Hello,

We sell tools to maintenance crews and riggers, and we want to add a portable lever chain hoist for 750 kg. Crews will use it to lift machines, pull them into line and tension loads, often outdoors in rain and dust. We expect to sell 20,000 a year. It is a mid-priced tool: it has to last, but it competes on price.

One person must be able to raise the full load with no more than 250 N at the middle of the handle, and gain at least 20 mm for each full turn of the lever. We need at least 1 m of lift. Any load from 25 kg up must stay where it is whenever the user lets go, and must come down under control. With no load on, the chain must pull quickly to length by hand.

It gets carried up ladders, so 7 kg is the limit, chain and hooks included. It works beside walls and pipes: keep it within 175 mm from front to back, and let the lever reach no more than 250 mm from its centre of rotation.

The hooks must go over bars and shackles 20 mm thick, turn all the way round, and not slip off when the chain goes slack.

Each hoist is tested at 1,125 kg, after which nothing may be bent. At four times the rated load it may be ruined, but it must not drop the load. It will be type-tested to EN 13157.

We are an ordinary maker of lifting tackle. We have presses, machining, gear cutting, heat treatment and assembly, and the usual suppliers for forgings, castings, welding, mouldings, springs, coatings and standard parts.

Please send us a design we can take into production.

Regards

---

**What the load asks for**

The rated load pulls with 750 × 9.81 = 7,360 N. The proof load is 11.0 kN, and four times the rated load is 29.4 kN. Those three forces size everything between the hooks. The hand limit sizes the gearing, and the 250 mm reach limits how much the lever can help.

**Chain and sheave**

Grade T chain breaks at about 800 MPa. A 5 mm chain has 39 mm² in its two legs and breaks at 31.4 kN, only 7% above the four-times load, which leaves little for wear. I take 6 x 18 mm chain to EN 818-7: 56.5 mm² gives 45 kN.

The sheave has four pockets and hauls 4 × 2 × 18 = 144 mm a turn. Its mean arm is 144 / 2π = 22.9 mm, so the rated load puts 169 N m on it. Three pockets would cut that torque, but the upright links would then reach within 7.3 mm of the axis, and the 16 mm drive shaft through the sheave needs 8 mm. Five pockets would raise the torque to 211 N m and make the body larger.

**Two gear stages folded round one axis**

The grip runs from 128 to 214 mm, so the hand works at 171 mm. One 12:30 gear pair would need 169 / 2.5 / 0.171 = 395 N before losses. Reaching 6.25:1 in one pair would take a 75-tooth wheel, about 115 mm across at module 1.5 and wider than the 94 mm side plates.

Two 12:30 stages give 6.25:1. The lever then sees 27 N m, or 158 N at mid-grip without losses; I estimate 200 N with them. Lift is 144 / 6.25 = 23 mm a turn.

The pinion shaft passes through the sheave, drives two idlers behind it, and the idlers drive a gear on the sheave. Each idler tooth carries 169 / 0.0225 / 2 = 3.75 kN. Over 19 mm of face at module 1.5 that is about 470 MPa at the root, with the tooth form estimated. The two idlers share the load only if they are timed alike. Both tooth numbers divide by six, so the hexagon between wheel and pinion fits any way round.

Gears sit on one side of the chain and the brake on the other. With both on one side, 113 mm of mechanism would hang off one plate, and the hand would push about 100 mm from the chain's plane instead of 59 mm.

**Holding the load and letting it down**

A plain ratchet holds, but to lower, the user would have to lift a pawl out from under 27 N m. I use a screw brake. The lever turns a change gear on a four-start thread of 8 mm lead, which clamps two friction discs and a ratchet against a hub on the shaft. Two pawls stop the ratchet turning back. The load itself tightens the thread; lowering eases it, and the discs slip until it tightens again.

This holds if disc friction beats the thread. The discs give 0.3 × 20 mm = 6 mm of effective lever, and the greased thread takes about 2 mm. The 8 mm lead also opens the brake by 2 mm in a quarter turn, 0.5 mm for each of four faces; a single start would give a quarter of that. A spring keeps the brake open for free chain, and a stop cam ends the unscrewing.

**The lever**

A two-nosed change pawl selects up, neutral or down, held by a sprung plunger. The change gear has 16 teeth, so the lever catches every 22.5 degrees in a tight place. The lever's head is a box of two 2 mm pressed shells; the outer one runs on alone and carries the rubber grip.

**Frame, hooks and chain ends**

Two 5 mm S355 plates, 94 x 128 mm and 32 mm apart, carry the sheave in composite bushes. Each sees about 3,680 / (28 × 5) = 26 MPa at the rated load. Four shouldered stay bolts space the plates. Two grooved rollers keep the links in their pockets and a stripper lifts them out. A roller on one stay bolt carries the load fall when the body hangs slack and tilted.

The 12 mm top pin bends most in its middle: with the load spread evenly over the yoke's eye, 5,520 × 11.4 / 170 = 370 MPa at the proof load. Its 10 mm clip grooves see 70 MPa in shear and about 225 MPa in bending. The hooks are 42CrMo4 with a headed 13 mm shank, which turns in a split yoke and sees 83 MPa at the proof load. Their weak place is the back of the bowl, 29 mm from the load line: 11,040 × 29 / 695 = 460 MPa in bending, and about 640 MPa on the inside of the curve, with the direct pull. The chain pin is only 7.1 mm thick, because the narrowest permitted link is 7.2 mm inside. It sees about 630 MPa in bending at the proof load and is hardened to class 10.9.

The end stop's 52 mm barrel comes up across the 32 mm gap and butts on both plates.

**How 20,000 a year shapes the pieces**

- Plates, covers and lever shells are blanked or drawn, so each keeps one thickness and has generous radii.
- Hooks, sheave, hub and change gear are forged, then machined where they bear. They need draft and turning stock.
- The drive's gears are hobbed and case hardened; the pinion shaft has a neck where the hob runs out.
- Yokes and end stop are investment cast, because their inner rooms would be slow to mill.
- Pins, bolts and guide rollers are headed. The change pawl and spring seat are sintered.
- Knob and selector are die cast; grip and cap are moulded.
- Chain, idler bushes, clips, nuts and screws are bought in standard sizes; the sheave's 28 x 31 mm bushes are rolled to order.

**Order of assembly**

1. Press bushes and stay bolts into the gear plate. Add rollers, sheave and stripper, and close with the brake plate.
2. Fit load gear, pinion shaft and idlers. An idler that is out of time shows at once, because its wheel won't go on.
3. Pin the top hook between the plates and close the gear case.
4. Stack the brake, fit the pawls, then the brake cover with the inner lever shell, and screw on the change gear.
5. Close the lever, then fit stop cam, nut, split pin and knob.
6. Thread the chain, fit end stop and bottom hook, and proof load.

**Check against the brief**

- Hand force, 250 N: to be tested; estimated at 200 N.
- Lift per turn, 20 mm: met, 23 mm.
- Lift, 1 m: met, about 1.15 m. The 76 links make 1.37 m, and roughly 0.2 m stays in and beside the body.
- Holding from 25 kg: to be tested. I estimate that the brake shuts by itself from about 9 kg.
- Controlled lowering: to be tested with the disc friction.
- Free chain: to be tested for the pull it takes; in neutral, a quarter turn of the knob opens the brake.
- Mass, 7 kg: met, 6.15 kg.
- Depth, 175 mm: met, 155 mm over the cap screws.
- Lever reach, 250 mm: met, 214 mm.
- Hooks over 20 mm: met, about 25 mm between the tip and the open latch. They turn fully, and sprung latches close them.
- Proof load: to be tested. The hooks come nearest to yield, with 640 MPa against 750 MPa for 42CrMo4 quenched and tempered at this thickness.
- Four times rated load: to be tested. The chain holds by its sum, but the chain pin and the hooks will bend, and the gear teeth reach about 1,880 MPa. The pin's elastic sum, 1,680 MPa, is past the 1,040 MPa tensile strength of class 10.9. The plastic strength of pin and hooks and the static strength of the teeth must be worked out before release; a pin that falls short needs stronger steel, hooks a thicker back, and gears a wider face.
- EN 13157: to be tested.
- Rain and dust: not met yet, and to be tested. Most outside steel is painted or plated and the gears are greased, but nothing is sealed and the discs must stay dry. In rain they won't, and a wet brake can let the load run. Before release the bakelite must give way to a lining that is shown to hold when soaked and dusty, from 25 kg to the full load. The model still has the bakelite.
- Long life: not shown. Fatigue of the gear teeth and wear of chain, bushes, brake thread and discs must be worked out, then tried in repeated lifts.
- Price: not costed; pieces and assembly have yet to be priced at 20,000 a year.

Some weak spots stay open, and the buyer must be asked whether crews can work with them. The top pin sits 14.5 mm to the tail's side of the shaft, so under load the body tilts about 42 degrees, until the pin stands over the load fall. An empty hook must be wound in with the knob, or its chain held back by hand. The hooks come no closer than about 335 mm by estimate, which costs headroom, and 1.15 m of lift is short for general hoisting.

design.py (build123d, millimetres) builds the pieces and their assembly, and ends with product, the parts list, where each made piece names the folder of its shop programs. Its other words: bodies: what moves as one, the first standing still; joins: how the copies of a body hold; joints: a tree, each at 0 in the pose drawn; flexible: thin and springy; stops: copies that meet at the end of a range; couples: gears, screws, belts and cables; followers: pushed along until they touch; springs: their two ends; order: each copy with the way it comes from, and how far; show: about six seconds of the product at work; stands: false if it is held, hung or bolted down; mounted: what a wall, door or bench holds; pushed: stays until it is moved on; in_place: wound, tied or threaded where it sits; carries: the load of its use; yearly: how many are made in a year; spec: the ratings, loads, sizes and flows of such a product. Part 1 of 2:

FILE: design.py
"""Ratchet lever chain hoist, 750 kg: geared load sheave, screw load brake, reversing lever."""
import math
from functools import cache

from build123d import *

# Pieces of the body and the lever lie about the shaft: z runs along it, from the chain's plane toward the knob.

# Load chain, EN 818-7
WIRE, PITCH, LINK_W = 6, 18, 20
TAIL_LINKS, LOAD_LINKS = 37, 38
# The tail's number is odd: its last link reaches the sheave upright, so the end stop comes up across the frame and butts on both side plates
TAIL_TWIST, LOAD_TWIST = (-8.5, 8), (6, 3)

# Frame
PLATE_W, PLATE_H, PLATE_CUT, PLATE_T = 94, 128, 28, 5
GAP_Z = 16
PLATE_Z = GAP_Z + PLATE_T
SHEET = 2  # covers and lever shells
FLANGE_Z = PLATE_Z + SHEET
STAYS = [(39, 32), (-39, 32), (-39, -32), (39, -32)]
STAY_D, STAY_Z, WASHER_T = 10, 31, 1.6
SPIGOT_D, KNURL_D, STAY_THREAD, STAY_BACK = 8, 8.08, 6, 33
ROLLER_STAY = STAYS[2]  # the load fall runs over a roller on this one
TOP_PIN, TOP_PIN_D, TOP_PIN_HOLE = (14.5, 50), 12, 12.5
ROLLER_AT, ROLLER_ANGLES, ROLLER_HOLE = 39, (122, 20), 8
STRIPPER_ANGLE, STRIPPER_T, STRIPPER_TAB = 238, 5, (29, 37)
BUSH_D, JOURNAL_D, SHAFT_D, BUSH_CHAMFER = 31, 28, 16, 1
RUN = 0.06  # play of a ground journal
COVER_R, COVER_LOBES, COVER_Z = 41.5, (44, 106, 12), 42
CASE_W, CASE_Z = 58, 59.5

# Load sheave and gears
SHEAVE_R, SHEAVE_Z, GROOVE_W, GROOVE_R = 27, 14.3, 7.2, 12.3
POCKETS = 4
FLAT_SPAN, UPRIGHT_SPAN = PITCH + WIRE, PITCH - WIRE  # between the knuckles of a link
FLAT_R = FLAT_SPAN / 2 + UPRIGHT_SPAN * math.sin(math.pi / POCKETS)
KNUCKLE_R = math.hypot(FLAT_R, FLAT_SPAN / 2)
SPLINE_D, FLUTES, FLUTE_D, FLUTE_AT = 25, 6, 6, 13.5
MODULE, PINION_TEETH, WHEEL_TEETH, SHIFT, BACKLASH = 1.5, 12, 30, 0.3, 0.1  # both numbers divide by 6: an idler is timed alike on every flat of its hexagon
CENTRES = MODULE * (PINION_TEETH + WHEEL_TEETH) / 2
STAGE = PINION_TEETH / WHEEL_TEETH
PINION_R, WHEEL_R = MODULE * (PINION_TEETH / 2 + 1 + SHIFT), MODULE * (WHEEL_TEETH / 2 + 1 - SHIFT)
SHEAVE_NOSE, SHOULDER_Z, SHEAVE_END, SHIM_T = PLATE_Z + 0.5, -PLATE_Z - 1.5, -44.5, 0.5
LOAD_GEAR_Z, IDLER_TEETH_Z, WHEEL_Z, PINION_Z = (-41.5, SHOULDER_Z), (-44, -PLATE_Z - 1.2), (-54, -46), (-55, SHEAVE_END - SHIM_T - 0.1)
IDLER_D, IDLER_END_D, IDLER_HEX, IDLER_BUSH_D, CASE_BUSH_D = 12, 10, 12, 14, 16

# Load brake
HUB_Z, DISC_D, DISC_T, BOSS_D, HUB_HEX = 22, 50, 3, 30, 14
HUB_FACE, RATCHET_T = 28, 4
RATCHET_Z = HUB_FACE + DISC_T
GEAR_FACE = RATCHET_Z + RATCHET_T + DISC_T
HUB_SEAT, BOSS_Z, SPRING_ROOM = 30, GEAR_FACE + 2, 23  # the boss reaches into the change gear, and holds the spring
RATCHET_TEETH, RATCHET_R, RATCHET_ROOT = 18, 31, 27.5
POST_AT, POST_ANGLES, POST_D, POST_SEAT, PAWL_REACH = 41, (100, 280), 8, 10, 32
SPRING_FOOT, SPRING_TOE, PAWL_COIL, SPRING_HOLE_D = 10, 11.5, 7.3, 1.3  # a pawl spring's two legs, its radius, and the holes for its ends
THREAD_D, THREAD_PITCH, STARTS, THREAD_TIP, THREAD_Z = 14, 2, 4, 0.7, (38, 59)  # Tr14 x 8 (P2), greased; a friction disc holds three times the torque that this thread passes
LEAD = THREAD_PITCH * STARTS
THREAD_ROOT, THREAD_BORE, THREAD_CLEAR = 11.5, 12, 14.5
CAM_HEX, CAM_Z, CAM_REACH, CAM_W, CAM_D = 10, (THREAD_Z[1], 64.5), 14, 8, 20
CAM_FINGER = CAM_REACH - 0.5  # the finger's blanked tip swings clear of its pocket in the change gear; only its flanks meet the stops
BRAKE_OPEN, BRAKE_WEAR = 90, 60  # turn of the change gear to the cam, and spare turn for discs worn to 2.5
SPLIT_PIN_D, SPLIT_PIN_Z, SHAFT_END = 2, 72.5, 76
GEAR_TEETH, GEAR_R, GEAR_ROOT, GEAR_TEETH_Z, GEAR_HUB_D = 16, 30, 25.7, (48, 59), 46
GEAR_NUT_Z, GEAR_TOP = (42, 56), 66.5

# Lever; x runs along it
LEVER_BACK, LEVER_SEAM, LEVER_FACE = 43, 52, 65
HEAD_R, NOSE_AT, NOSE_R = 34, -37.5, 13
BELLY, NECK = (82, 25.5), (106, 15)
LEVER_END, INNER_END = 210, 85  # of the outer and the inner shell
SHELL_R, SEAM_GAP = 6, 0.6
COLLAR_BORE, COLLAR_SEAT, COLLAR_D = 50.3, 53.5, 56
PIVOT_AT, THROW = 42, 40
PIVOT_D, PIVOT_HEX = 8, 9
HEEL, HEEL_ANGLE = 10, 10  # the change pawl's middle flat
PLUNGER_AT = PIVOT_AT + HEEL / math.cos(math.radians(HEEL_ANGLE)) * math.cos(math.radians(THROW - HEEL_ANGLE))
PLUNGER_D, PLUNGER_L, SEAT_X, SEAT_FLOOR, STUDS = 8, 13, (55, 79), 75.5, [(66, 11), (66, -11)]
LEVER_MID = (LEVER_BACK + LEVER_FACE) / 2
LABEL, LABEL_T, LABEL_HOLE = [(42, 19.5), (80, 19.5), (106, 10)], 0.5, 2.7
LABEL_RIVETS = [(46.5, 15), (46.5, -15), (101, 6.5), (101, -6.5)]
SELECTOR_Z, SELECTOR_PIN_Z, SELECTOR_BORE = 67.5, 73.5, 9
GRIP_X, GRIP_WALL, GRIP_SCREW = (128, 214), 2.3, 164.5
KNOB_R, KNOB_H, KNOB_LOBES, CAP_D, CAP_T = 29.5, 23.5, 8, 42, 2
CAP_SCREWS = [(0, 18), (0, -18)]
KNOB_SCREWS = [(15, -5), (-15, -5)]

# Hooks, one forging for both ends; y runs from the collar to the saddle. Rows: inner edge, outer edge, thickness
HOOK = [((8.5, 1), (-9.5, 1), 13), ((5.5, 14), (-12, 8), 13), ((-3, 25.5), (-21, 16.5), 13.5), ((-13, 38.5), (-33, 30.5), 14.5),
        ((-19, 55), (-39.5, 54), 15), ((-14, 69.5), (-29, 83), 15), ((0.5, 75.5), (-0.5, 95), 14.5), ((15, 70), (26, 83), 13),
        ((21.5, 57.5), (35.5, 61), 11), ((24.5, 47), (36, 49), 9), ((30, 37), (38, 40), 7)]
HOOK_TIP_R = 4.8
SHANK_D, SHANK_HEAD_D, SHANK_SEAT, SHANK_END = 13, 18.5, -10.5, -17.5
LATCH_PIN, LATCH_ANGLE, LATCH_OPEN = (11.2, 10), 71.8, 66.8
LATCH_L, LATCH_W, LATCH_T, LATCH_BEND, LATCH_BACK, LATCH_EAR, LATCH_FORK = 39, 17, 1, 0.8, 6, 5.5, 10
LATCH_TAIL, LATCH_HOLE, LATCH_NOTCH, LUG_T = -5.5, 4.2, (10, 9), 4
LATCH_SLEEVE_D, LUG_HOLE, LUG_D, LATCH_WASHER_T = 6, 6.2, 9.6, 0.8  # the screw clamps the cheeks on a sleeve, which turns in the hook's lug
YOKE_TOP, EAR_R = -1.5, 7.7
TOP_EYE, YOKE_RIVETS = YOKE_TOP - 29, [(18, YOKE_TOP - EAR_R), (-18, YOKE_TOP - EAR_R)]
BLOCK_W, BLOCK_T, BLOCK_H = 34, 24, 40
CHAIN_EYE, BLOCK_SCREWS = YOKE_TOP - BLOCK_H + 8, [(11.5, YOKE_TOP - 4.5), (-11.5, YOKE_TOP - 4.5)]
CHAIN_PIN_D = 7.2  # the least inner width of a 6 x 18 link to EN 818-7; the pin's play comes off its shank
STOP_TOP, STOP_FOOT, STOP_H, STOP_WINDOW, STOP_T, STOP_BARREL, STOP_PIN_D = 50, 77, 71, -29, 7, 16, 6

ROLL, LEVER_ANGLE, TOP_SWIVEL, BOTTOM_SWIVEL = 15, -46, -40, 160  # a load rolls the body on to about 42, where its fall runs nearly straight past the stay roller
RATCHET_LEAD = 2

ON_BASE = (Align.CENTER, Align.CENTER, Align.MIN)


def polar(r, angle):
    return Vector(r, 0).rotate(Axis.Z, angle)


def mirrored(half):
    """An outline that is symmetric about x, from its upper half."""
    return [(x, -y) for x, y in half] + half[::-1]


def turned(profile):
    """A solid of revolution about z from (radius, z) points."""
    with BuildPart() as part:
        with BuildSketch(Plane.XZ):
            Polygon(*profile, align=None)
        revolve(axis=Axis.Z)
    return part.part


def ring(bore, d, z0, z1):
    return turned([(bore / 2, z0), (d / 2, z0), (d / 2, z1), (bore / 2, z1)])


def prism(sketch, z0, z1, taper=0):
    with BuildPart() as part:
        extrude(Pos(0, 0, z0) * sketch, z1 - z0, dir=(0, 0, 1), taper=taper)
    return part.part


def hexagon(flats, corner=0):
    with BuildSketch() as sketch:
        RegularPolygon(flats / 2, 6, major_radius=False)
        if corner:
            fillet(sketch.vertices(), corner)
    return sketch.sketch


def inset(sketch, by):
    with BuildSketch() as smaller:
        add(sketch)
        offset(amount=-by)
    return smaller.sketch


def corners(builder):
    """The vertices at which a sketch's outline kinks."""
    def kinks(v):
        a, b = (e % end for e in builder.edges() for end in (0, 1) if (e @ end - Vector(v)).length < 1e-4)
        return a.cross(b).length > 1e-3
    return [v for v in builder.vertices() if kinks(v)]


# ---------------------------------------------------------------- frame
ROLLERS = [polar(ROLLER_AT, a) for a in ROLLER_ANGLES]
POSTS = [Rot(0, 0, a - 90) * Pos(0, POST_AT) for a in POST_ANGLES]
SPRING_HOLES = [(post * Pos(SPRING_FOOT, PAWL_COIL)).position for post in POSTS]
IDLERS = [(0, CENTRES), (0, -CENTRES)]


@cache
def plate_outline():
    with BuildSketch() as outline:
        Rectangle(PLATE_W, PLATE_H)
        chamfer(outline.vertices(), PLATE_CUT)
        fillet(outline.vertices(), 12)
    return outline.sketch


@cache
def stripper_slot():
    with BuildSketch() as slot:
        with Locations(polar(sum(STRIPPER_TAB) / 2, STRIPPER_ANGLE)):
            RectangleRounded(STRIPPER_TAB[1] - STRIPPER_TAB[0] + 0.6, STRIPPER_T + 0.4, 0.8, rotation=STRIPPER_ANGLE)
    return slot.sketch


def countersink(d, mouth):
    return Cone(mouth / 2, d / 2, (mouth - d) / 2, align=ON_BASE, mode=Mode.SUBTRACT)


def side_plate():
    with BuildPart() as plate:
        with BuildSketch():
            add(plate_outline())
            add(stripper_slot(), mode=Mode.SUBTRACT)
        extrude(amount=PLATE_T)
        for d, places in ((BUSH_D, [(0, 0)]), (SPIGOT_D, STAYS), (TOP_PIN_HOLE, [TOP_PIN]), (ROLLER_HOLE, ROLLERS)):
            with Locations(*places):
                Hole(d / 2)
    return plate.part


POST_SINK = 12  # countersink that takes the post's peened end


def make_brake_plate():
    with BuildPart() as plate:
        add(side_plate())
        with Locations(*POSTS):
            Hole(POST_SEAT / 2)
            countersink(POST_SEAT, POST_SINK)
        countersink(BUSH_D, BUSH_D + 2 * BUSH_CHAMFER)
        with Locations(*SPRING_HOLES):
            Hole(SPRING_HOLE_D / 2)
    return plate.part


def make_gear_plate():
    with BuildPart() as plate:
        add(side_plate())
        with Locations(*IDLERS):
            Hole(IDLER_BUSH_D / 2)
            countersink(IDLER_BUSH_D, IDLER_BUSH_D + 2 * BUSH_CHAMFER)
        with Locations(Plane((0, 0, PLATE_T), z_dir=(0, 0, -1))):
            countersink(BUSH_D, BUSH_D + 2 * BUSH_CHAMFER)
    return plate.part


def symmetric(half):
    """A turned outline that is alike at both ends, from its upper half, the end first."""
    return [(0, half[0][1]), *half, *((r, -z) for r, z in half[::-1]), (0, -half[0][1])]


STAY_STEPS = (PLATE_Z, FLANGE_Z + 0.3)  # where the spigots end: the back one reaches into the gear case and sets it in line
STAY_THREADS = [(STAY_Z, STAY_STEPS[0] + 0.8), (-STAY_BACK, -STAY_STEPS[1] - 0.8)]


def stay_profile(end_d=STAY_THREAD):
    """The back spigot is knurled and pressed into the gear plate, so that the bolt can't turn with its nuts."""
    spigot = SPIGOT_D / 2 - 0.05
    front, back = ([(0, tip), (end_d / 2 - 0.5, tip), (end_d / 2, tip - 0.5), (end_d / 2, step), (STAY_THREAD / 2, step - 0.3), (spigot, step - 1)]
                   for tip, step in zip((STAY_Z, STAY_BACK), STAY_STEPS))
    back += [(spigot, PLATE_Z), (KNURL_D / 2, PLATE_Z - 0.5), (KNURL_D / 2, GAP_Z), (STAY_D / 2, GAP_Z)]
    return [*front, (spigot, GAP_Z), (STAY_D / 2, GAP_Z), *((r, -z) for r, z in back[::-1])]


def make_stay_bolt():
    return turned(stay_profile())


TOP_PIN_PROFILE = symmetric([(TOP_PIN_D / 2 - 0.5, PLATE_Z - 0.2), (TOP_PIN_D / 2, PLATE_Z - 0.7)])
PIN_CLIP_D, PIN_CLIP_Z = 10, (GAP_Z - 1.55, GAP_Z - 0.3)  # grooves for DIN 6799, size 10, between the yoke and each side plate


def make_top_pin():
    with BuildPart() as pin:
        add(turned(TOP_PIN_PROFILE))
        for side in (1, -1):
            add(ring(PIN_CLIP_D, 2 * TOP_PIN_D, *(side * z for z in PIN_CLIP_Z)), mode=Mode.SUBTRACT)
    return pin.part


ROLLER_R, ROLLER_WAIST, ROLLER_GROOVE, ROLLER_RIM = 10, 4.7, 8, 11
ROLLER_PROFILE = symmetric([(ROLLER_HOLE / 2 - 0.6, PLATE_Z - 0.3), (ROLLER_HOLE / 2 - 0.15, PLATE_Z - 0.8), (ROLLER_HOLE / 2 - 0.15, GAP_Z - 0.3),
                            (6, GAP_Z - 0.3), (ROLLER_R, ROLLER_RIM)])


def make_guide_roller():
    with BuildPart() as roller:
        add(turned(ROLLER_PROFILE))
        add(ring(2 * ROLLER_WAIST, 3 * ROLLER_R, -ROLLER_GROOVE / 2, ROLLER_GROOVE / 2), mode=Mode.SUBTRACT)  # for the upright links
    return roller.part


STAY_ROLLER_R, STAY_ROLLER_WAIST, STAY_ROLLER_BORE = 12, 6.75, STAY_D + 0.3
STAY_ROLLER_PROFILE = [(STAY_ROLLER_WAIST, GAP_Z - 0.3), (STAY_ROLLER_WAIST, ROLLER_RIM), (STAY_ROLLER_R, ROLLER_RIM)]


def make_stay_roller():
    """Turns on a stay bolt under the load fall: the flat links run on its rims, the upright ones in its groove."""
    with BuildPart() as roller:
        add(turned(symmetric(STAY_ROLLER_PROFILE)))
        add(ring(2 * STAY_ROLLER_WAIST, 3 * STAY_ROLLER_R, -ROLLER_GROOVE / 2, ROLLER_GROOVE / 2), mode=Mode.SUBTRACT)
        Hole(STAY_ROLLER_BORE / 2)
    return roller.part


def make_stripper():
    """x points away from the shaft; the nose lies in the sheave's groove, the tabs in the plates."""
    inner, outer = STRIPPER_TAB
    with BuildPart() as stripper:
        with BuildSketch() as outline:
            Polygon(*mirrored([(GROOVE_R + 1, 3), (inner, 3), (inner, PLATE_Z - 0.3), (outer, PLATE_Z - 0.3), (outer, GAP_Z - 0.2), (outer + 5, GAP_Z - 0.2)]), align=None)
            fillet(outline.vertices(), 1)
        extrude(amount=STRIPPER_T)
    return stripper.part


def dome(outline, height, top_r, foot_r):
    """One face of a drawn cover, as a solid that stands on a thick slab below z = 0."""
    with BuildPart() as form:
        with Locations((0, 0, -10)):
            Box(2 * PLATE_W, 1.6 * PLATE_H, 20)
        extrude(outline, height)
        fillet(form.edges().group_by(Axis.Z)[-1], top_r)
        fillet(form.faces().filter_by(Plane.XY).sort_by(Axis.Z)[1].inner_wires()[0].edges(), foot_r)
    return form.part


def cover_forms(outline, height):
    """Outside and inside of a cover whose flange lies on z = 0."""
    return Pos(0, 0, SHEET) * dome(outline, height - SHEET, 5 + SHEET, 3), dome(inset(outline, SHEET), height - SHEET, 5, 3 + SHEET)


def cover(forms, holes):
    with BuildPart() as part:
        add(forms[0])
        add(forms[1], mode=Mode.SUBTRACT)
        add(prism(plate_outline(), -1, 60), mode=Mode.INTERSECT)
        for d, at in holes:
            with Locations(at):
                Hole(d / 2)
    return part.part


@cache
def brake_cover_forms():
    with BuildSketch() as outline:
        Circle(COVER_R)
        RectangleRounded(*COVER_LOBES)
        fillet(corners(outline), 8)
    return cover_forms(outline.sketch, COVER_Z - PLATE_Z)


@cache
def gear_case_forms():
    with BuildSketch() as outline:
        SlotCenterToCenter(2 * CENTRES - 4, CASE_W, rotation=90)
    return cover_forms(outline.sketch, CASE_Z - PLATE_Z)


COVER_HOLES = [(COLLAR_D, (0, 0)), *((6.6, at) for at in STAYS)]  # the cover centres itself on the lever's collar


def make_brake_cover():
    return cover(brake_cover_forms(), COVER_HOLES)


def make_gear_case():
    return cover(gear_case_forms(), [*((CASE_BUSH_D, at) for at in IDLERS), *((SPIGOT_D, at) for at in STAYS)])


# ---------------------------------------------------------------- sheave and gears
def gear_outline(teeth, shift):
    """Involute teeth of 20 degrees, the first one on +x."""
    pitch_r, pressure = MODULE * teeth / 2, math.radians(20)
    base, tip, root = pitch_r * math.cos(pressure), pitch_r + MODULE * (1 + shift), pitch_r - MODULE * (1.25 - shift)
    at_base = (MODULE * (math.pi / 2 + 2 * shift * math.tan(pressure)) - BACKLASH) / (2 * pitch_r) + math.tan(pressure) - pressure

    def half_angle(r):
        roll = math.acos(min(base / r, 1))
        return math.degrees(at_base - math.tan(roll) + roll)

    radii = [root + 0.75 + (tip - root - 0.75) * k / 5 for k in range(6)]
    foot = half_angle(root) + math.degrees(0.5 / root)
    with BuildSketch() as outline:
        with BuildLine():
            for a in (360 * k / teeth for k in range(teeth)):
                for side in (-1, 1):
                    flank = Spline(*(polar(r, a + side * half_angle(r)) for r in radii))
                    TangentArc(flank @ 0, polar(root, a + side * foot), tangent=-(flank % 0))
                RadiusArc(polar(tip, a - half_angle(tip)), polar(tip, a + half_angle(tip)), -tip)
                RadiusArc(polar(root, a + foot), polar(root, a + 360 / teeth - foot), -root)
        make_face()
    return outline.sketch


def tooth_gaps(teeth, shift, z):
    with BuildSketch() as gaps:
        Circle(MODULE * (teeth / 2 + 2))
        add(gear_outline(teeth, shift), mode=Mode.SUBTRACT)
    return prism(gaps.sketch, *z)


def hex_flats(flats, z0, z1):
    """What is milled off a round seat to leave a hexagon."""
    with BuildSketch() as waste:
        Circle(flats)
        add(hexagon(flats), mode=Mode.SUBTRACT)
    return prism(waste.sketch, z0, z1)


def spline_outline(play=0.0):
    with BuildSketch() as outline:
        Circle(SPLINE_D / 2 + play)
        with PolarLocations(FLUTE_AT, FLUTES):
            Circle(FLUTE_D / 2 - play, mode=Mode.SUBTRACT)
    return outline.sketch


def sheave_pockets():
    """Seats for the flat links of 6 x 18 chain to EN 818-7; their ends slope, so that the links roll in and the dies draw."""
    floor, rise = FLAT_R - WIRE / 2 - 0.05, 11
    with BuildPart() as pocket:
        for up in (0, rise):
            with BuildSketch(Plane.YZ.offset(floor + up)):
                RectangleRounded(26.6 + 2 * up * math.tan(math.radians(50)), 19.8 + 2 * up * math.tan(math.radians(10)), 9.3)
        loft(ruled=True)
    return [Rot(0, 0, 360 * (k + 0.5) / POCKETS) * pocket.part for k in range(POCKETS)]


CIRCLIP_D, CIRCLIP_SLOT = 23.9, 1.3  # groove to DIN 471, 25 x 1.2
UNDERCUT_D = 24.6  # lets the load gear seat on its shoulder


def sheave_profile(stock=0.0):
    journal, spline = (JOURNAL_D - RUN) / 2 + stock, SPLINE_D / 2
    return [(spline - 0.5, SHEAVE_END), (spline, SHEAVE_END + 0.5), (spline, SHOULDER_Z), (journal, SHOULDER_Z), (journal, -SHEAVE_Z),
            (SHEAVE_R - 1, -SHEAVE_Z), (SHEAVE_R, 1 - SHEAVE_Z), (SHEAVE_R, SHEAVE_Z - 1), (SHEAVE_R - 1, SHEAVE_Z),
            (journal, SHEAVE_Z), (journal, SHEAVE_NOSE - 0.5), (journal - 0.5, SHEAVE_NOSE)]


def make_load_sheave():
    with BuildPart() as sheave:
        add(turned([(SHAFT_D / 2, SHEAVE_END), *sheave_profile(), (SHAFT_D / 2, SHEAVE_NOSE)]))
        add(sheave_pockets(), mode=Mode.SUBTRACT)
        add(ring(2 * GROOVE_R, 3 * SHEAVE_R, -GROOVE_W / 2, GROOVE_W / 2), mode=Mode.SUBTRACT)
        add(ring(CIRCLIP_D, JOURNAL_D, LOAD_GEAR_Z[0] - CIRCLIP_SLOT, LOAD_GEAR_Z[0]), mode=Mode.SUBTRACT)
        add(ring(UNDERCUT_D, 2 * JOURNAL_D, SHOULDER_Z - CIRCLIP_SLOT, SHOULDER_Z), mode=Mode.SUBTRACT)
        with BuildSketch(Plane.XY.offset(SHEAVE_END)):
            with PolarLocations(FLUTE_AT, FLUTES):
                Circle(FLUTE_D / 2)
        extrude(amount=SHOULDER_Z - SHEAVE_END, mode=Mode.SUBTRACT)
    return sheave.part


def wheel(bore, z):
    with BuildPart() as gear:
        with BuildSketch(Plane.XY.offset(z[0])):
            add(gear_outline(WHEEL_TEETH, -SHIFT))
            add(bore, mode=Mode.SUBTRACT)
        extrude(amount=z[1] - z[0])
    return gear.part


SLIP = 0.15  # play of a broached or sintered hole on its seat, after hardening


def make_load_gear():
    return wheel(spline_outline(SLIP / 2), LOAD_GEAR_Z)

def make_idler_wheel():
    return wheel(hexagon(IDLER_HEX + SLIP), WHEEL_Z)

def idler_profile(stock=0.0):
    end, journal, (back, front) = (IDLER_END_D - RUN) / 2 + stock, (IDLER_D - RUN) / 2 + stock, IDLER_TEETH_Z
    return [(end - 0.5, -CASE_Z - 3), (end, -CASE_Z - 2.5), (end, WHEEL_Z[0] - 0.3), (7.4, WHEEL_Z[0] - 0.3), (7.4, back), (PINION_R, back),
            (PINION_R, front), (journal, front), (journal, -GAP_Z + 0.3), (journal - 0.5, -GAP_Z + 0.8)]


def shaft_of(profile):
    return turned([(0, profile[0][1]), *profile, (0, profile[-1][1])])


def make_idler_pinion():
    with BuildPart() as pinion:
        add(shaft_of(idler_profile()))
        add(tooth_gaps(PINION_TEETH, SHIFT, IDLER_TEETH_Z), mode=Mode.SUBTRACT)
        add(hex_flats(IDLER_HEX, WHEEL_Z[0] - 1, WHEEL_Z[1]), mode=Mode.SUBTRACT)
    return pinion.part


def thread_grooves(root_r, open_r, z0, z1, phase=0):
    """The grooves of the brake thread between z0 and z1, from their root out to open_r."""
    wide = THREAD_TIP / 2 + abs(open_r - root_r) * math.tan(math.radians(15))
    with BuildPart() as turn:
        with BuildLine():
            Helix(LEAD, LEAD, root_r)
        with BuildSketch(Plane.XZ):
            Polygon((root_r, -THREAD_TIP / 2), (open_r, -wide), (open_r, wide), (root_r, THREAD_TIP / 2), align=None)
        sweep(is_frenet=True)
    return [Pos(0, 0, k * THREAD_PITCH + phase) * turn.part for k in range(int(z0 // THREAD_PITCH) - STARTS - 1, int(z1 // THREAD_PITCH) + 2)]


NECK_D, NECK_Z, NUT_THREAD = 15, -34, 8  # the neck lets the hob run out
RELIEF_Z = (HUB_SEAT + 0.5, THREAD_Z[0])
NUT_RELIEF_D, NUT_RELIEF_Z, CENTRE_HOLE = 6.2, (CAM_Z[1] - 0.3, CAM_Z[1] + 1.7), 1.8


def shaft_profile(stock=0.0):
    journal, crest, seat, nut = (SHAFT_D - RUN) / 2 + stock, THREAD_D / 2 - 0.05, THREAD_ROOT / 2, NUT_THREAD / 2
    return [(PINION_R, PINION_Z[0]), (PINION_R, PINION_Z[1]), (journal, PINION_Z[1]), (journal, HUB_SEAT), (crest, HUB_SEAT), (crest, THREAD_Z[1]),
            (seat, THREAD_Z[1]), (seat, CAM_Z[1] - 0.3), (nut, CAM_Z[1] - 0.3), (nut, SHAFT_END - 0.8), (nut - 0.8, SHAFT_END)]


def make_pinion_shaft():
    with BuildPart() as shaft:
        add(ring(1, THREAD_D - 0.1, *THREAD_Z))
        for groove in thread_grooves(THREAD_ROOT / 2, THREAD_D / 2 + 0.3, *THREAD_Z):
            add(groove, mode=Mode.SUBTRACT)
        with BuildPart():
            add(shaft_of(shaft_profile()))
            add(ring(THREAD_ROOT - 0.2, SHAFT_D, RELIEF_Z[0], THREAD_Z[1]), mode=Mode.SUBTRACT)
            add(ring(NECK_D, 2 * SHAFT_D, PINION_Z[1], NECK_Z), mode=Mode.SUBTRACT)
            add(ring(NUT_RELIEF_D, SHAFT_D, *NUT_RELIEF_Z), mode=Mode.SUBTRACT)
            add(tooth_gaps(PINION_TEETH, SHIFT, PINION_Z), mode=Mode.SUBTRACT)
            add(hex_flats(HUB_HEX, HUB_Z, HUB_SEAT), mode=Mode.SUBTRACT)
            add(hex_flats(CAM_HEX, *CAM_Z), mode=Mode.SUBTRACT)
            add(turned([(0, SHAFT_END - CENTRE_HOLE), (CENTRE_HOLE * math.tan(math.radians(30)), SHAFT_END), (0, SHAFT_END)]), mode=Mode.SUBTRACT)
            with Locations((0, 0, SPLIT_PIN_Z)):
                Cylinder(SPLIT_PIN_D / 2, 20, rotation=(90, 0, 0), mode=Mode.SUBTRACT)
    return shaft.part


# ---------------------------------------------------------------- load brake
HUB_PROFILE = [(DISC_D / 2 - 1, HUB_Z), (DISC_D / 2, HUB_Z + 1), (DISC_D / 2, HUB_FACE), (BOSS_D / 2 - 0.15, HUB_FACE), (BOSS_D / 2 - 0.15, BOSS_Z - 0.5), (BOSS_D / 2 - 0.6, BOSS_Z)]


def make_disc_hub():
    with BuildPart() as hub:
        add(shaft_of(HUB_PROFILE))
        with Locations((0, 0, BOSS_Z)):
            Hole(SPRING_ROOM / 2, BOSS_Z - HUB_SEAT)
        add(prism(hexagon(HUB_HEX + SLIP), HUB_Z, HUB_SEAT), mode=Mode.SUBTRACT)
    return hub.part


def make_friction_disc():
    return ring(BOSS_D, DISC_D - 0.5, 0, DISC_T)


@cache
def ratchet_outline():
    """The steep faces meet the pawls when the load turns it anticlockwise."""
    with BuildSketch() as outline:
        Polygon(*(polar(r, 360 * k / RATCHET_TEETH) for k in range(RATCHET_TEETH) for r in (RATCHET_R + 0.5, RATCHET_ROOT - 0.5)), align=None)
        fillet([v for v in outline.vertices() if Vector(v).length < RATCHET_ROOT], 1.05)
        fillet([v for v in outline.vertices() if Vector(v).length > RATCHET_R], 0.8)
    return outline.sketch


def make_ratchet_disc():
    with BuildPart() as ratchet:
        extrude(ratchet_outline(), RATCHET_T, dir=(0, 0, 1))
        Hole(BOSS_D / 2)
    return ratchet.part


PAWL_HOLES = [(POST_D, (0, 0)), (SPRING_HOLE_D, (SPRING_TOE, -PAWL_COIL))]


def make_brake_pawl(stock=0.0):
    """About its post, with the shaft at -y; stock lies on the face of its nose."""
    tip, cheek = (polar(r, 90 - PAWL_REACH) + polar(stock, -PAWL_REACH) - Vector(0, POST_AT) for r in (RATCHET_ROOT - 0.2, RATCHET_R + 4))
    with BuildPart() as pawl:
        with BuildSketch() as outline:
            Polygon(tip, cheek, (14, -1.5), (3, 6), (0, -6), (6.5, -9.2), align=None)
            Circle(7.5)
            fillet(corners(outline), 1)
        extrude(amount=RATCHET_T)
        for d, at in PAWL_HOLES:
            with Locations(at):
                Hole(d / 2)
    return pawl.part


CLIP_D, CLIP_Z = 7, (RATCHET_Z + RATCHET_T + 0.2, RATCHET_Z + RATCHET_T + 1.15)  # groove for DIN 6799, size 7
POST_PROFILE = [(POST_SEAT / 2 - 0.05, GAP_Z + 1), (POST_SEAT / 2 - 0.05, PLATE_Z), (6, PLATE_Z), (6, RATCHET_Z - 0.1), (POST_D / 2 - 0.07, RATCHET_Z - 0.1),
                (POST_D / 2 - 0.07, 37.4), (POST_D / 2 - 0.4, 37.7)]


def make_pawl_post():
    with BuildPart() as post:
        add(shaft_of([(POST_SINK / 2 - 0.02, GAP_Z), *POST_PROFILE]))
        add(ring(CLIP_D, 2 * POST_D, *CLIP_Z), mode=Mode.SUBTRACT)
    return post.part


def wire_path(start, heading, toward, moves):
    """The centre line of a bent wire: ("FEED", length), ("TURN", angle), ("BEND", angle, radius, pitch, preload)."""
    here, heading, toward = Vector(start), Vector(heading), Vector(toward)
    with BuildLine() as path:
        for word, size, r, pitch, *_ in ((*move, 0, 0) for move in moves):
            about = Axis((0, 0, 0), heading.cross(toward))
            if word == "FEED":
                here = Line(here, here + heading * size) @ 1
            elif word == "TURN":
                toward = toward.rotate(Axis((0, 0, 0), heading), size)
            else:  # half a turn at most at a time, in two tangent arcs
                steps = math.ceil(size / 180)
                for _ in range(steps):
                    onward, inward = heading.rotate(about, size / steps), toward.rotate(about, size / steps)
                    chord = (toward - inward) * r + about.direction * pitch * size / steps / 360
                    a, b = (heading - onward).length ** 2, chord.dot(heading + onward)
                    middle = here + (chord + (heading - onward) * (math.sqrt(b * b + a * chord.length**2) - b) / a) / 2
                    TangentArc(middle, here + chord, tangent=TangentArc(here, middle, tangent=heading) % 1)
                    here, heading, toward = here + chord, onward, inward
    return Wire(path.edges())


def bent_wire(d, start, heading, *route):
    with BuildPart() as wire:
        with BuildSketch(Plane(start, z_dir=heading)):
            Circle(d / 2)
        sweep(path=wire_path(start, heading, *route))
    return wire.part


PAWL_SPRING = (1, (SPRING_FOOT, PAWL_COIL, PLATE_Z - 4), (0, 0, 1), (-1, 0, 0),
               [("FEED", 3), ("BEND", 90, 2), ("FEED", SPRING_FOOT - 2), ("TURN", 90), ("BEND", 1620, PAWL_COIL, 1.6, -70),
                ("FEED", SPRING_TOE - 2), ("TURN", 90), ("BEND", 90, 2), ("FEED", 3.5)])


def make_pawl_spring():
    return bent_wire(*PAWL_SPRING)


FREE_SPRING = dict(wire=1.8, outer=22, active_coils=2.5, free_length=21, fitted_length=GEAR_NUT_Z[0] - HUB_SEAT)  # holds the brake open with 36 N
PLUNGER_SPRING = dict(wire=1, outer=7.5, active_coils=5, free_length=14.5, fitted_length=SEAT_FLOOR - PLUNGER_AT - PLUNGER_L)


def coil(spring):
    return ring(spring["outer"] - 2 * spring["wire"], spring["outer"], 0, spring["fitted_length"])


def make_free_chain_spring():
    return coil(FREE_SPRING)


def make_plunger_spring():
    return coil(PLUNGER_SPRING)


BOSS_ROOM, CAM_ROOM, GAP_R = BOSS_D + 0.6, CAM_D + 2, 2.6
GEAR_PROFILE = [(DISC_D / 2 - 0.5, GEAR_FACE), (DISC_D / 2, GEAR_FACE + 0.5), (DISC_D / 2, GEAR_TEETH_Z[0]), (GEAR_R, GEAR_TEETH_Z[0]),
                (GEAR_R, GEAR_TEETH_Z[1]), (GEAR_HUB_D / 2, GEAR_TEETH_Z[1]), (GEAR_HUB_D / 2, GEAR_TOP - 0.5), (GEAR_HUB_D / 2 - 0.5, GEAR_TOP)]
CAM_SWING = BRAKE_OPEN + BRAKE_WEAR
CAM_ANGLE = 90 + CAM_SWING / 2 - BRAKE_WEAR  # of the finger on the change gear, with the brake shut


@cache
def gear_gap():
    with BuildSketch() as gap:
        Polygon(*mirrored([(GEAR_ROOT, 3.1), (GEAR_ROOT + 8, 6)]), align=None)
        fillet(gap.vertices().group_by(Axis.X)[0], GAP_R)
    return gap.sketch


@cache
def cam_pocket():
    """The room in which the stop cam's finger swings; its wall is the stop."""
    with BuildSketch() as pocket:
        with BuildLine():
            arc = CenterArc((0, 0), CAM_REACH, 90 - CAM_SWING / 2, CAM_SWING)
            Polyline(arc @ 1, (0, 0), arc @ 0)
        make_face()
        offset(amount=CAM_W / 2 + 0.03)
        Circle(CAM_ROOM / 2)
    return pocket.sketch


KNOB_TAP_DEPTH = 13


def make_change_gear():
    with BuildPart() as gear:
        add(ring(THREAD_BORE, CAM_ROOM, *GEAR_NUT_Z))
        for groove in thread_grooves(THREAD_CLEAR / 2, THREAD_BORE / 2 - 0.3, *GEAR_NUT_Z, (THREAD_PITCH / 2 - LEAD * CAM_ANGLE / 360) % THREAD_PITCH):
            add(groove, mode=Mode.SUBTRACT)
        with BuildPart():
            add(turned([(BOSS_ROOM / 2, GEAR_FACE), *GEAR_PROFILE, (CAM_ROOM / 2 - 1, GEAR_TOP), (CAM_ROOM / 2 - 1, GEAR_NUT_Z[0]), (BOSS_ROOM / 2, GEAR_NUT_Z[0])]))
            with PolarLocations(0, GEAR_TEETH):
                add(prism(gear_gap(), *GEAR_TEETH_Z), mode=Mode.SUBTRACT)
            add(prism(cam_pocket(), GEAR_NUT_Z[1], GEAR_TOP), mode=Mode.SUBTRACT)
            with Locations(*((x, y, GEAR_TOP) for x, y in KNOB_SCREWS)):
                Hole(2, KNOB_TAP_DEPTH)
    return gear.part


CAM_BORE = hexagon(CAM_HEX + SLIP, 0.5)


def make_stop_cam():
    """Ends the opening of the brake, and drives the shaft when an empty hook is lowered."""
    with BuildPart() as cam:
        with BuildSketch(Plane.XY.offset(CAM_Z[0])) as outline:
            Circle(CAM_D / 2)
            SlotCenterPoint((CAM_FINGER / 2, 0), (CAM_FINGER, 0), CAM_W)
            fillet(corners(outline), 1.5)
            add(CAM_BORE, mode=Mode.SUBTRACT)
        extrude(amount=CAM_Z[1] - CAM_Z[0])
    return cam.part


# ---------------------------------------------------------------- lever
def tangent_point(centre, r, to):
    """Where a line from the point `to` touches the upper side of a circle."""
    way = Vector(to) - Vector(centre)
    return Vector(centre) + polar(r, math.degrees(math.atan2(way.Y, way.X) + math.acos(r / way.length)))


def shell_outline(half, radii):
    """The lever's head and nose, followed by the given points of its upper edge, rounded by radii."""
    slope = 180 - math.degrees(math.acos((HEAD_R - NOSE_R) / -NOSE_AT))
    nose, cheek, shoulder = Vector(NOSE_AT, 0) + polar(NOSE_R, slope), polar(HEAD_R, slope), tangent_point((0, 0), HEAD_R, BELLY)
    with BuildSketch() as outline:
        with BuildLine():
            RadiusArc((NOSE_AT - NOSE_R, 0), nose, NOSE_R)
            Line(nose, cheek)
            RadiusArc(cheek, shoulder, HEAD_R)
            Polyline(shoulder, *half, (half[-1][0], 0))
            mirror(about=Plane.XZ)
        make_face()
        for (x, _), r in zip(half, radii):
            fillet([v for v in outline.vertices() if abs(v.X - x) < 1e-4 and abs(v.Y) > 1], r)
    return outline.sketch


def pan(outline, depth):
    """Outside and inside of a pressed shell whose rim lies on z = 0."""
    forms = []
    for wall in (0, SHEET):
        with BuildPart() as form:
            add(prism(inset(outline, wall) if wall else outline, -6, depth - wall))
            fillet(form.edges().group_by(Axis.Z)[-1], SHELL_R - wall)
        forms.append(form.part)
    return forms


def shell(forms, holes):
    with BuildPart() as part:
        add(forms[0])
        add(forms[1], mode=Mode.SUBTRACT)
        split(bisect_by=Plane.XY.offset(SEAM_GAP / 2))
        for d, at in holes:
            with Locations(at):
                Hole(d / 2)
    return part.part


@cache
def outer_shell_forms():
    return pan(shell_outline([BELLY, NECK, (LEVER_END, NECK[1])], (35, 35, 9)), LEVER_FACE - LEVER_SEAM)


@cache
def inner_shell_forms():
    shoulder = tangent_point((0, 0), HEAD_R, BELLY)
    end = shoulder + (Vector(BELLY) - shoulder) * (INNER_END - shoulder.X) / (BELLY[0] - shoulder.X)
    return pan(shell_outline([(end.X, end.Y)], (12,)), LEVER_SEAM - LEVER_BACK)


STANDOFF_D, CLINCH_D = 8.7, 6.4  # holes for a self-clinching M6 standoff and M5 nut
OUTER_HOLES = [(GEAR_HUB_D + 0.5, (0, 0)), (6.6, (NOSE_AT, 0)), (PIVOT_D + 0.2, (PIVOT_AT, 0)), (CLINCH_D, (GRIP_SCREW, 0)),
               *((5, at) for at in STUDS), *((LABEL_HOLE, at) for at in LABEL_RIVETS)]
INNER_HOLES = [(COLLAR_SEAT, (0, 0)), (STANDOFF_D, (NOSE_AT, 0)), (PIVOT_D + 0.2, (PIVOT_AT, 0)), *((5.5, at) for at in STUDS)]


def make_outer_shell():
    return shell(outer_shell_forms(), OUTER_HOLES)


def make_inner_shell():
    return shell(inner_shell_forms(), INNER_HOLES)


COLLAR_LIP = (COLLAR_SEAT / 2 + 1, 0.8)  # radius and height, as peened over the inner shell
COLLAR_PROFILE = [(29.5, COVER_Z - SHEET - 3.3), (29.5, COVER_Z - SHEET - 0.3), (COLLAR_D / 2 - 0.2, COVER_Z - SHEET - 0.3), (COLLAR_D / 2 - 0.2, LEVER_BACK),
                  (COLLAR_SEAT / 2 - 0.1, LEVER_BACK), (COLLAR_SEAT / 2 - 0.1, LEVER_BACK + SHEET)]


def make_lever_collar():
    (lip_r, lip_h), z = COLLAR_LIP, LEVER_BACK + SHEET
    return turned([(COLLAR_BORE / 2, COLLAR_PROFILE[0][1]), *COLLAR_PROFILE, (lip_r, z), (lip_r, z + lip_h), (COLLAR_BORE / 2, z + lip_h)])


LEVER_ROOM = (LEVER_BACK + SHEET, LEVER_FACE - SHEET)
CHANGE_PAWL_Z, CHANGE_HUB_D, SELECTOR_PIN_D = (49, 59), 14, 2.5
PIVOT_Z, PIVOT_HEX_Z = (LEVER_BACK, SELECTOR_Z + SELECTOR_BORE - 0.3), (LEVER_ROOM[0] + 0.2, LEVER_ROOM[1] - 0.2)


@cache
def change_pawl_outline():
    """In neutral, with the change gear at -x and the heel toward the plunger."""
    heel = (HEEL, HEEL * math.tan(math.radians(HEEL_ANGLE)))
    with BuildSketch() as outline:
        Polygon(*mirrored([(-7.9, 3.8), (-3, 10.2), (-8.1, 21.6), (-0.5, 21.5), (3, 7.3), heel]), align=None)
        fillet([v for v in outline.vertices() if v.X < HEEL], 1.9)
    return outline.sketch


def make_change_pawl():
    with BuildPart() as pawl:
        add(prism(change_pawl_outline(), *CHANGE_PAWL_Z))
        add(shaft_of([(CHANGE_HUB_D / 2, z) for z in PIVOT_HEX_Z]))
        add(prism(hexagon(PIVOT_HEX + SLIP, 0.3), *LEVER_ROOM), mode=Mode.SUBTRACT)
    return pawl.part


def make_selector_shaft():
    with BuildPart() as shaft:
        add(shaft_of([(PIVOT_D / 2 - 0.05, z) for z in PIVOT_Z]))
        add(prism(hexagon(PIVOT_HEX), *PIVOT_HEX_Z))
        with Locations((0, 0, SELECTOR_PIN_Z)):
            Cylinder(SELECTOR_PIN_D / 2, 20, rotation=(90, 0, 0), mode=Mode.SUBTRACT)
    return shaft.part


def selector_casting():
    """A handle toward the grip and two thumb wings, standing on z = 0."""
    with BuildPart() as selector:
        with BuildSketch() as wings:
            Polygon(*mirrored([(-7.5, 4), (-2.8, 17.3), (4, 17), (7, 7), (27, 4)]), align=None)
            fillet(wings.vertices(), 2.5)
        extrude(amount=4)
        draft(selector.faces().filter_by(Plane.XY, reverse=True), Plane.XY, 3)
        fillet(selector.edges().group_by(Axis.Z)[-1], 1)
        with BuildPart() as rib:
            with BuildSketch():
                SlotCenterPoint((12, 0), (22.5, 0), 5.5)
            extrude(amount=10, taper=3)
            fillet(rib.edges().group_by(Axis.Z)[-1], 1.5)
        with BuildPart() as hub:
            Cone(6.8, 6.3, 12.5, align=ON_BASE)
            fillet(hub.edges().group_by(Axis.Z)[-1], 2)
        Cone(PIVOT_D / 2 - 0.3, PIVOT_D / 2 - 0.6, SELECTOR_BORE - 0.5, align=ON_BASE, mode=Mode.SUBTRACT)
    return selector.part


def make_selector():
    with BuildPart() as selector:
        add(selector_casting())
        Cylinder(PIVOT_D / 2, SELECTOR_BORE, align=ON_BASE, mode=Mode.SUBTRACT)
        with Locations((0, 0, SELECTOR_PIN_Z - SELECTOR_Z)):
            Cylinder(SELECTOR_PIN_D / 2, 20, rotation=(90, 0, 0), mode=Mode.SUBTRACT)
    return selector.part


PLUNGER_PROFILE = [(5.7, 0), (6, 0.3), (6, 2.2), (PLUNGER_D / 2 + 0.4, 2.2), (PLUNGER_D / 2 - 0.1, 2.7),
                   (PLUNGER_D / 2 - 0.1, PLUNGER_L - 0.3), (PLUNGER_D / 2 - 0.4, PLUNGER_L)]


def make_plunger():
    return shaft_of(PLUNGER_PROFILE)


def seat_blank():
    with BuildPart() as seat:
        with BuildSketch(Plane.XY.offset(LEVER_ROOM[0])) as outline:
            Polygon(*mirrored([(SEAT_X[0], 19), (STUDS[0][0] + 4, 16), (SEAT_X[1], 7.5)]), align=None)
            fillet(outline.vertices(), 1.5)
            with Locations(*STUDS):
                Circle(2.65, mode=Mode.SUBTRACT)
        extrude(amount=LEVER_ROOM[1] - LEVER_ROOM[0])
    return seat.part


def make_spring_seat():
    """Spaces the shells, guides the plunger and stops the change pawl"""
    with BuildPart() as seat:
        add(seat_blank())
        with Locations(Plane((SEAT_X[0], 0, LEVER_MID), z_dir=(-1, 0, 0))):
            Hole(PLUNGER_D / 2, SEAT_FLOOR - SEAT_X[0])
    return seat.part


def make_rating_plate():
    with BuildPart() as plate:
        with BuildSketch() as outline:
            Polygon(*mirrored(LABEL), align=None)
            with Locations((PIVOT_AT, 0)):
                Circle(6, mode=Mode.SUBTRACT)
            fillet(outline.vertices(), 2)
            with Locations(*LABEL_RIVETS):
                Circle(LABEL_HOLE / 2, mode=Mode.SUBTRACT)
        extrude(amount=LABEL_T)
    return plate.part


def grip_bar(wall, x0, x1):
    """The lever's end, grown by wall; z = 0 lies midway through it."""
    with BuildPart() as bar:
        with BuildSketch(Plane.YZ.offset(x0)) as section:
            Rectangle(2 * (NECK[1] + wall), LEVER_FACE - LEVER_SEAM + 2 * wall)
            fillet(section.vertices().group_by(Axis.Y)[-1], SHELL_R + wall)
            if wall > 0:
                fillet(section.vertices().group_by(Axis.Y)[0], wall + 1.5)
        extrude(amount=x1 - x0)
    return bar.part


GRIP_FACE = (LEVER_FACE - LEVER_SEAM) / 2 + GRIP_WALL
GRIP_RIBS, GRIP_RIB_PITCH = 5, 13
GRIP_TIGHT, GRIP_SLEEVE_D, GRIP_SLEEVE_L = 0.4, 8, 2  # moulded small by this much a side; the screw tightens on a steel sleeve


def grip_body():
    start, end = GRIP_X
    with BuildPart() as body:
        add(grip_bar(GRIP_WALL, start + 1, end - 1))
        for x0, x1 in ((start, start + 5), (end - 7, end)):
            with BuildPart() as collar:
                add(grip_bar(GRIP_WALL + 2, x0, x1))
                fillet([e for face in collar.faces().filter_by(Plane.YZ) for e in face.edges()], 2)
        with Locations(*((GRIP_SCREW + GRIP_RIB_PITCH * (k - 1.5), 0, side * (GRIP_FACE - 0.9)) for k in range(GRIP_RIBS) for side in (1, -1))):
            Cylinder(1.6, 17, rotation=(90, 0, 0))
    return body.part


def make_grip():
    with BuildPart() as grip:
        add(grip_body())
        add(grip_bar(-GRIP_TIGHT, GRIP_X[0], LEVER_END), mode=Mode.SUBTRACT)
        with Locations((GRIP_SCREW, 0, 0)):
            Cylinder((GRIP_SLEEVE_D - GRIP_TIGHT) / 2, 20, align=ON_BASE, mode=Mode.SUBTRACT)
    return grip.part


KNOB_FLOOR, CAP_Z, CAP_PILOT_D, CAP_PILOT_DEPTH = 3, KNOB_H - CAP_T, 2.3, 9

def knob_casting():
    with BuildPart() as knob:
        with BuildSketch(Plane.XZ) as section:
            Polygon((KNOB_R, 0), (KNOB_R - 0.3, 7), (27.4, 8), (26.8, KNOB_H), (CAP_D / 2 + 0.3, KNOB_H), (CAP_D / 2 + 0.2, CAP_Z), (20.5, CAP_Z), (20, KNOB_FLOOR),
                    (11.7, KNOB_FLOOR), (11.5, 0), (23, 0), (23.5, 5), (26.5, 5), (27, 0), align=None)
            fillet([v for v in section.vertices() if v.X > 26.6 and v.Y > 6], 1.2)
            fillet([v for v in section.vertices() if 19 < v.X < 27 and 2 < v.Y < 6], 0.8)
        revolve(axis=Axis.Z)
        with Locations((0, 0, 8.5)), PolarLocations(32, KNOB_LOBES):  # finger scallops
            Cone(8, 8.5, KNOB_H - 8, align=ON_BASE, mode=Mode.SUBTRACT)
        with Locations(*((x, y, KNOB_FLOOR - 1) for x, y in CAP_SCREWS)):
            Cone(3.7, 3.1, CAP_Z - KNOB_FLOOR + 1, align=ON_BASE)
        with Locations(*KNOB_SCREWS):
            Cone(2.2, 2.3, KNOB_FLOOR, align=ON_BASE, mode=Mode.SUBTRACT)
    return knob.part


def make_knob():
    with BuildPart() as knob:
        add(knob_casting())
        with Locations(*((x, y, CAP_Z) for x, y in CAP_SCREWS)):
            Hole(CAP_PILOT_D / 2, CAP_PILOT_DEPTH)
    return knob.part


def make_cap():
    with BuildPart() as cap:
        Cone(CAP_D / 2, CAP_D / 2 - 0.1, CAP_T, align=ON_BASE)
        fillet(cap.edges().group_by(Axis.Z)[-1], 0.5)
        with Locations(*CAP_SCREWS):
            Hole(1.7)
    return cap.part


# ---------------------------------------------------------------- hooks and chain ends
ALONG_Y = Rot(-90, 0, 0)


def shank(play=0.0):
    """The headed shank that swivels in a yoke; its shoulder bears at any play."""
    neck, head = SHANK_D / 2, SHANK_HEAD_D / 2
    return [(0, SHANK_END - 1 - play), (head - 1.5 + play, SHANK_END - play), (head + play, SHANK_END + 1.5 - play),
            (head + play, SHANK_SEAT - (head - neck + play) / 4), (neck + play, SHANK_SEAT - play / 4), (neck + play, -1)]


def hook_body(stem):
    """The hook as forged onto a stem of the given turned outline."""
    edges = [Edge.make_spline([Vector(*row[side], row[2]) for row in HOOK], parameters=list(range(len(HOOK)))) for side in (0, 1)]
    with BuildPart() as hook:
        for k in range(31):
            inner, outer = (edge.position_at(k / 30, PositionMode.PARAMETER) for edge in edges)
            middle, across = Vector((inner.X + outer.X) / 2, (inner.Y + outer.Y) / 2), Vector(inner.X - outer.X, inner.Y - outer.Y)
            with BuildSketch(Plane(middle, x_dir=across, z_dir=across.cross(Vector(0, 0, 1)))):
                SlotOverall(across.length, inner.Z)
        loft()
        with Locations(middle):
            Sphere(HOOK_TIP_R)
        add(ALONG_Y * turned([*stem, (10, 0), (11, 1), (11, 2), (10, 3), (0, 5)]))
        with BuildPart() as lug:
            with BuildSketch() as eye:
                SlotCenterPoint((LATCH_PIN[0] - 3, LATCH_PIN[1]), LATCH_PIN, LUG_D)
            for side in (1, -1):  # a coil of the spring sits on each side
                extrude(eye.sketch, side * LUG_T / 2, taper=7)
    return hook.part


def make_hook():
    with BuildPart() as hook:
        add(hook_body(shank()))
        with Locations(LATCH_PIN):
            Hole(LUG_HOLE / 2)
    return hook.part


@cache
def latch_side():
    """One cheek, about the pivot: x runs to the hook's tip, and the back lies at -y."""
    with BuildSketch() as side:
        Polygon((LATCH_TAIL, -LATCH_BACK), (LATCH_L, -LATCH_BACK), (LATCH_L, -1.5), (9, 0), (0, LATCH_EAR - 1), (LATCH_TAIL, 0), align=None)
        Circle(LATCH_EAR)
        fillet([v for v in corners(side) if v.Y > -2], 1.5)
    return side.sketch


def make_latch():
    with BuildPart() as latch:
        with BuildSketch(Plane.YZ.offset(LATCH_TAIL)):
            for wall, mode in ((0, Mode.ADD), (LATCH_T, Mode.SUBTRACT)):
                with Locations((wall - LATCH_BACK, 0)):
                    RectangleRounded(20, LATCH_W - 2 * wall, LATCH_BEND + LATCH_T - wall, align=(Align.MIN, Align.CENTER), mode=mode)
        extrude(amount=LATCH_L - LATCH_TAIL)
        add(prism(latch_side(), -LATCH_W, LATCH_W), mode=Mode.INTERSECT)
        Hole(LATCH_HOLE / 2)
        with Locations((LATCH_L, 0)):  # the fork that shuts on the hook's tip
            Cylinder(LATCH_FORK / 2, 3 * LATCH_BACK, rotation=(90, 0, 0), mode=Mode.SUBTRACT)
        with BuildSketch(Plane.XZ):  # the back is cut away between the ears
            with Locations((LATCH_TAIL, 0)):
                RectangleRounded(2 * LATCH_NOTCH[0], LATCH_NOTCH[1], 1)
        extrude(amount=LATCH_BACK, mode=Mode.SUBTRACT)
    return latch.part


# A double torsion spring: its bridge lies across the hook's throat, and both legs under the latch, which it shuts with 90 N mm
LATCH_WIRE, LATCH_COIL, LATCH_PITCH, LATCH_PRELOAD = 0.9, 3.7, 1, 40
BRIDGE_AT, BRIDGE_ANGLE, BRIDGE_W, BRIDGE_R = 8, 110, LUG_T + LATCH_WIRE + 0.1, 1.8
LEG_L, LEG_ANGLE = 14, LATCH_ANGLE - 3.4
LATCH_WIND = 4.5 * 360 - BRIDGE_ANGLE + LEG_ANGLE
LEG_Z = BRIDGE_W / 2 + LATCH_PITCH * LATCH_WIND / 360
LEG_TIP = polar(LATCH_COIL, LEG_ANGLE - 90) + polar(LEG_L, LEG_ANGLE)
BRIDGE = [("FEED", BRIDGE_AT - BRIDGE_R), ("TURN", -90), ("BEND", 90, BRIDGE_R), ("FEED", BRIDGE_W - 2 * BRIDGE_R),
          ("BEND", 90, BRIDGE_R), ("TURN", 90), ("FEED", BRIDGE_AT - BRIDGE_R)]
LATCH_SPRING = (LATCH_WIRE, LEG_TIP - Vector(0, 0, LEG_Z), polar(-1, LEG_ANGLE), polar(1, LEG_ANGLE + 90),
                [("FEED", LEG_L), ("BEND", LATCH_WIND, LATCH_COIL, -LATCH_PITCH, -LATCH_PRELOAD), *BRIDGE,
                 ("BEND", LATCH_WIND, LATCH_COIL, LATCH_PITCH, -LATCH_PRELOAD), ("FEED", LEG_L)])


def make_latch_spring():
    half = LATCH_WIRE / 2 + 0.02
    with BuildPart() as spring:
        for side in (1, -1):
            add(ring(2 * (LATCH_COIL - half), 2 * (LATCH_COIL + half), side * (BRIDGE_W / 2 - half), side * (LEG_Z + half)))
            add(bent_wire(LATCH_WIRE, LEG_TIP + Vector(0, 0, side * LEG_Z), polar(-1, LEG_ANGLE), (0, 0, 1), [("FEED", LEG_L)]))
        add(bent_wire(LATCH_WIRE, polar(LATCH_COIL, BRIDGE_ANGLE + 90) - Vector(0, 0, BRIDGE_W / 2), polar(1, BRIDGE_ANGLE), polar(1, BRIDGE_ANGLE - 90), BRIDGE))
    return spring.part


def swivel_room():
    return ALONG_Y * turned([*shank(0.4), (0, -1)])


EAR_T, BARREL_R = 4, 13
TANG_T = 11  # between the side plates
YOKE_HOLES = [(TOP_PIN_HOLE, (0, TOP_EYE)), *((5.2, at) for at in YOKE_RIVETS)]
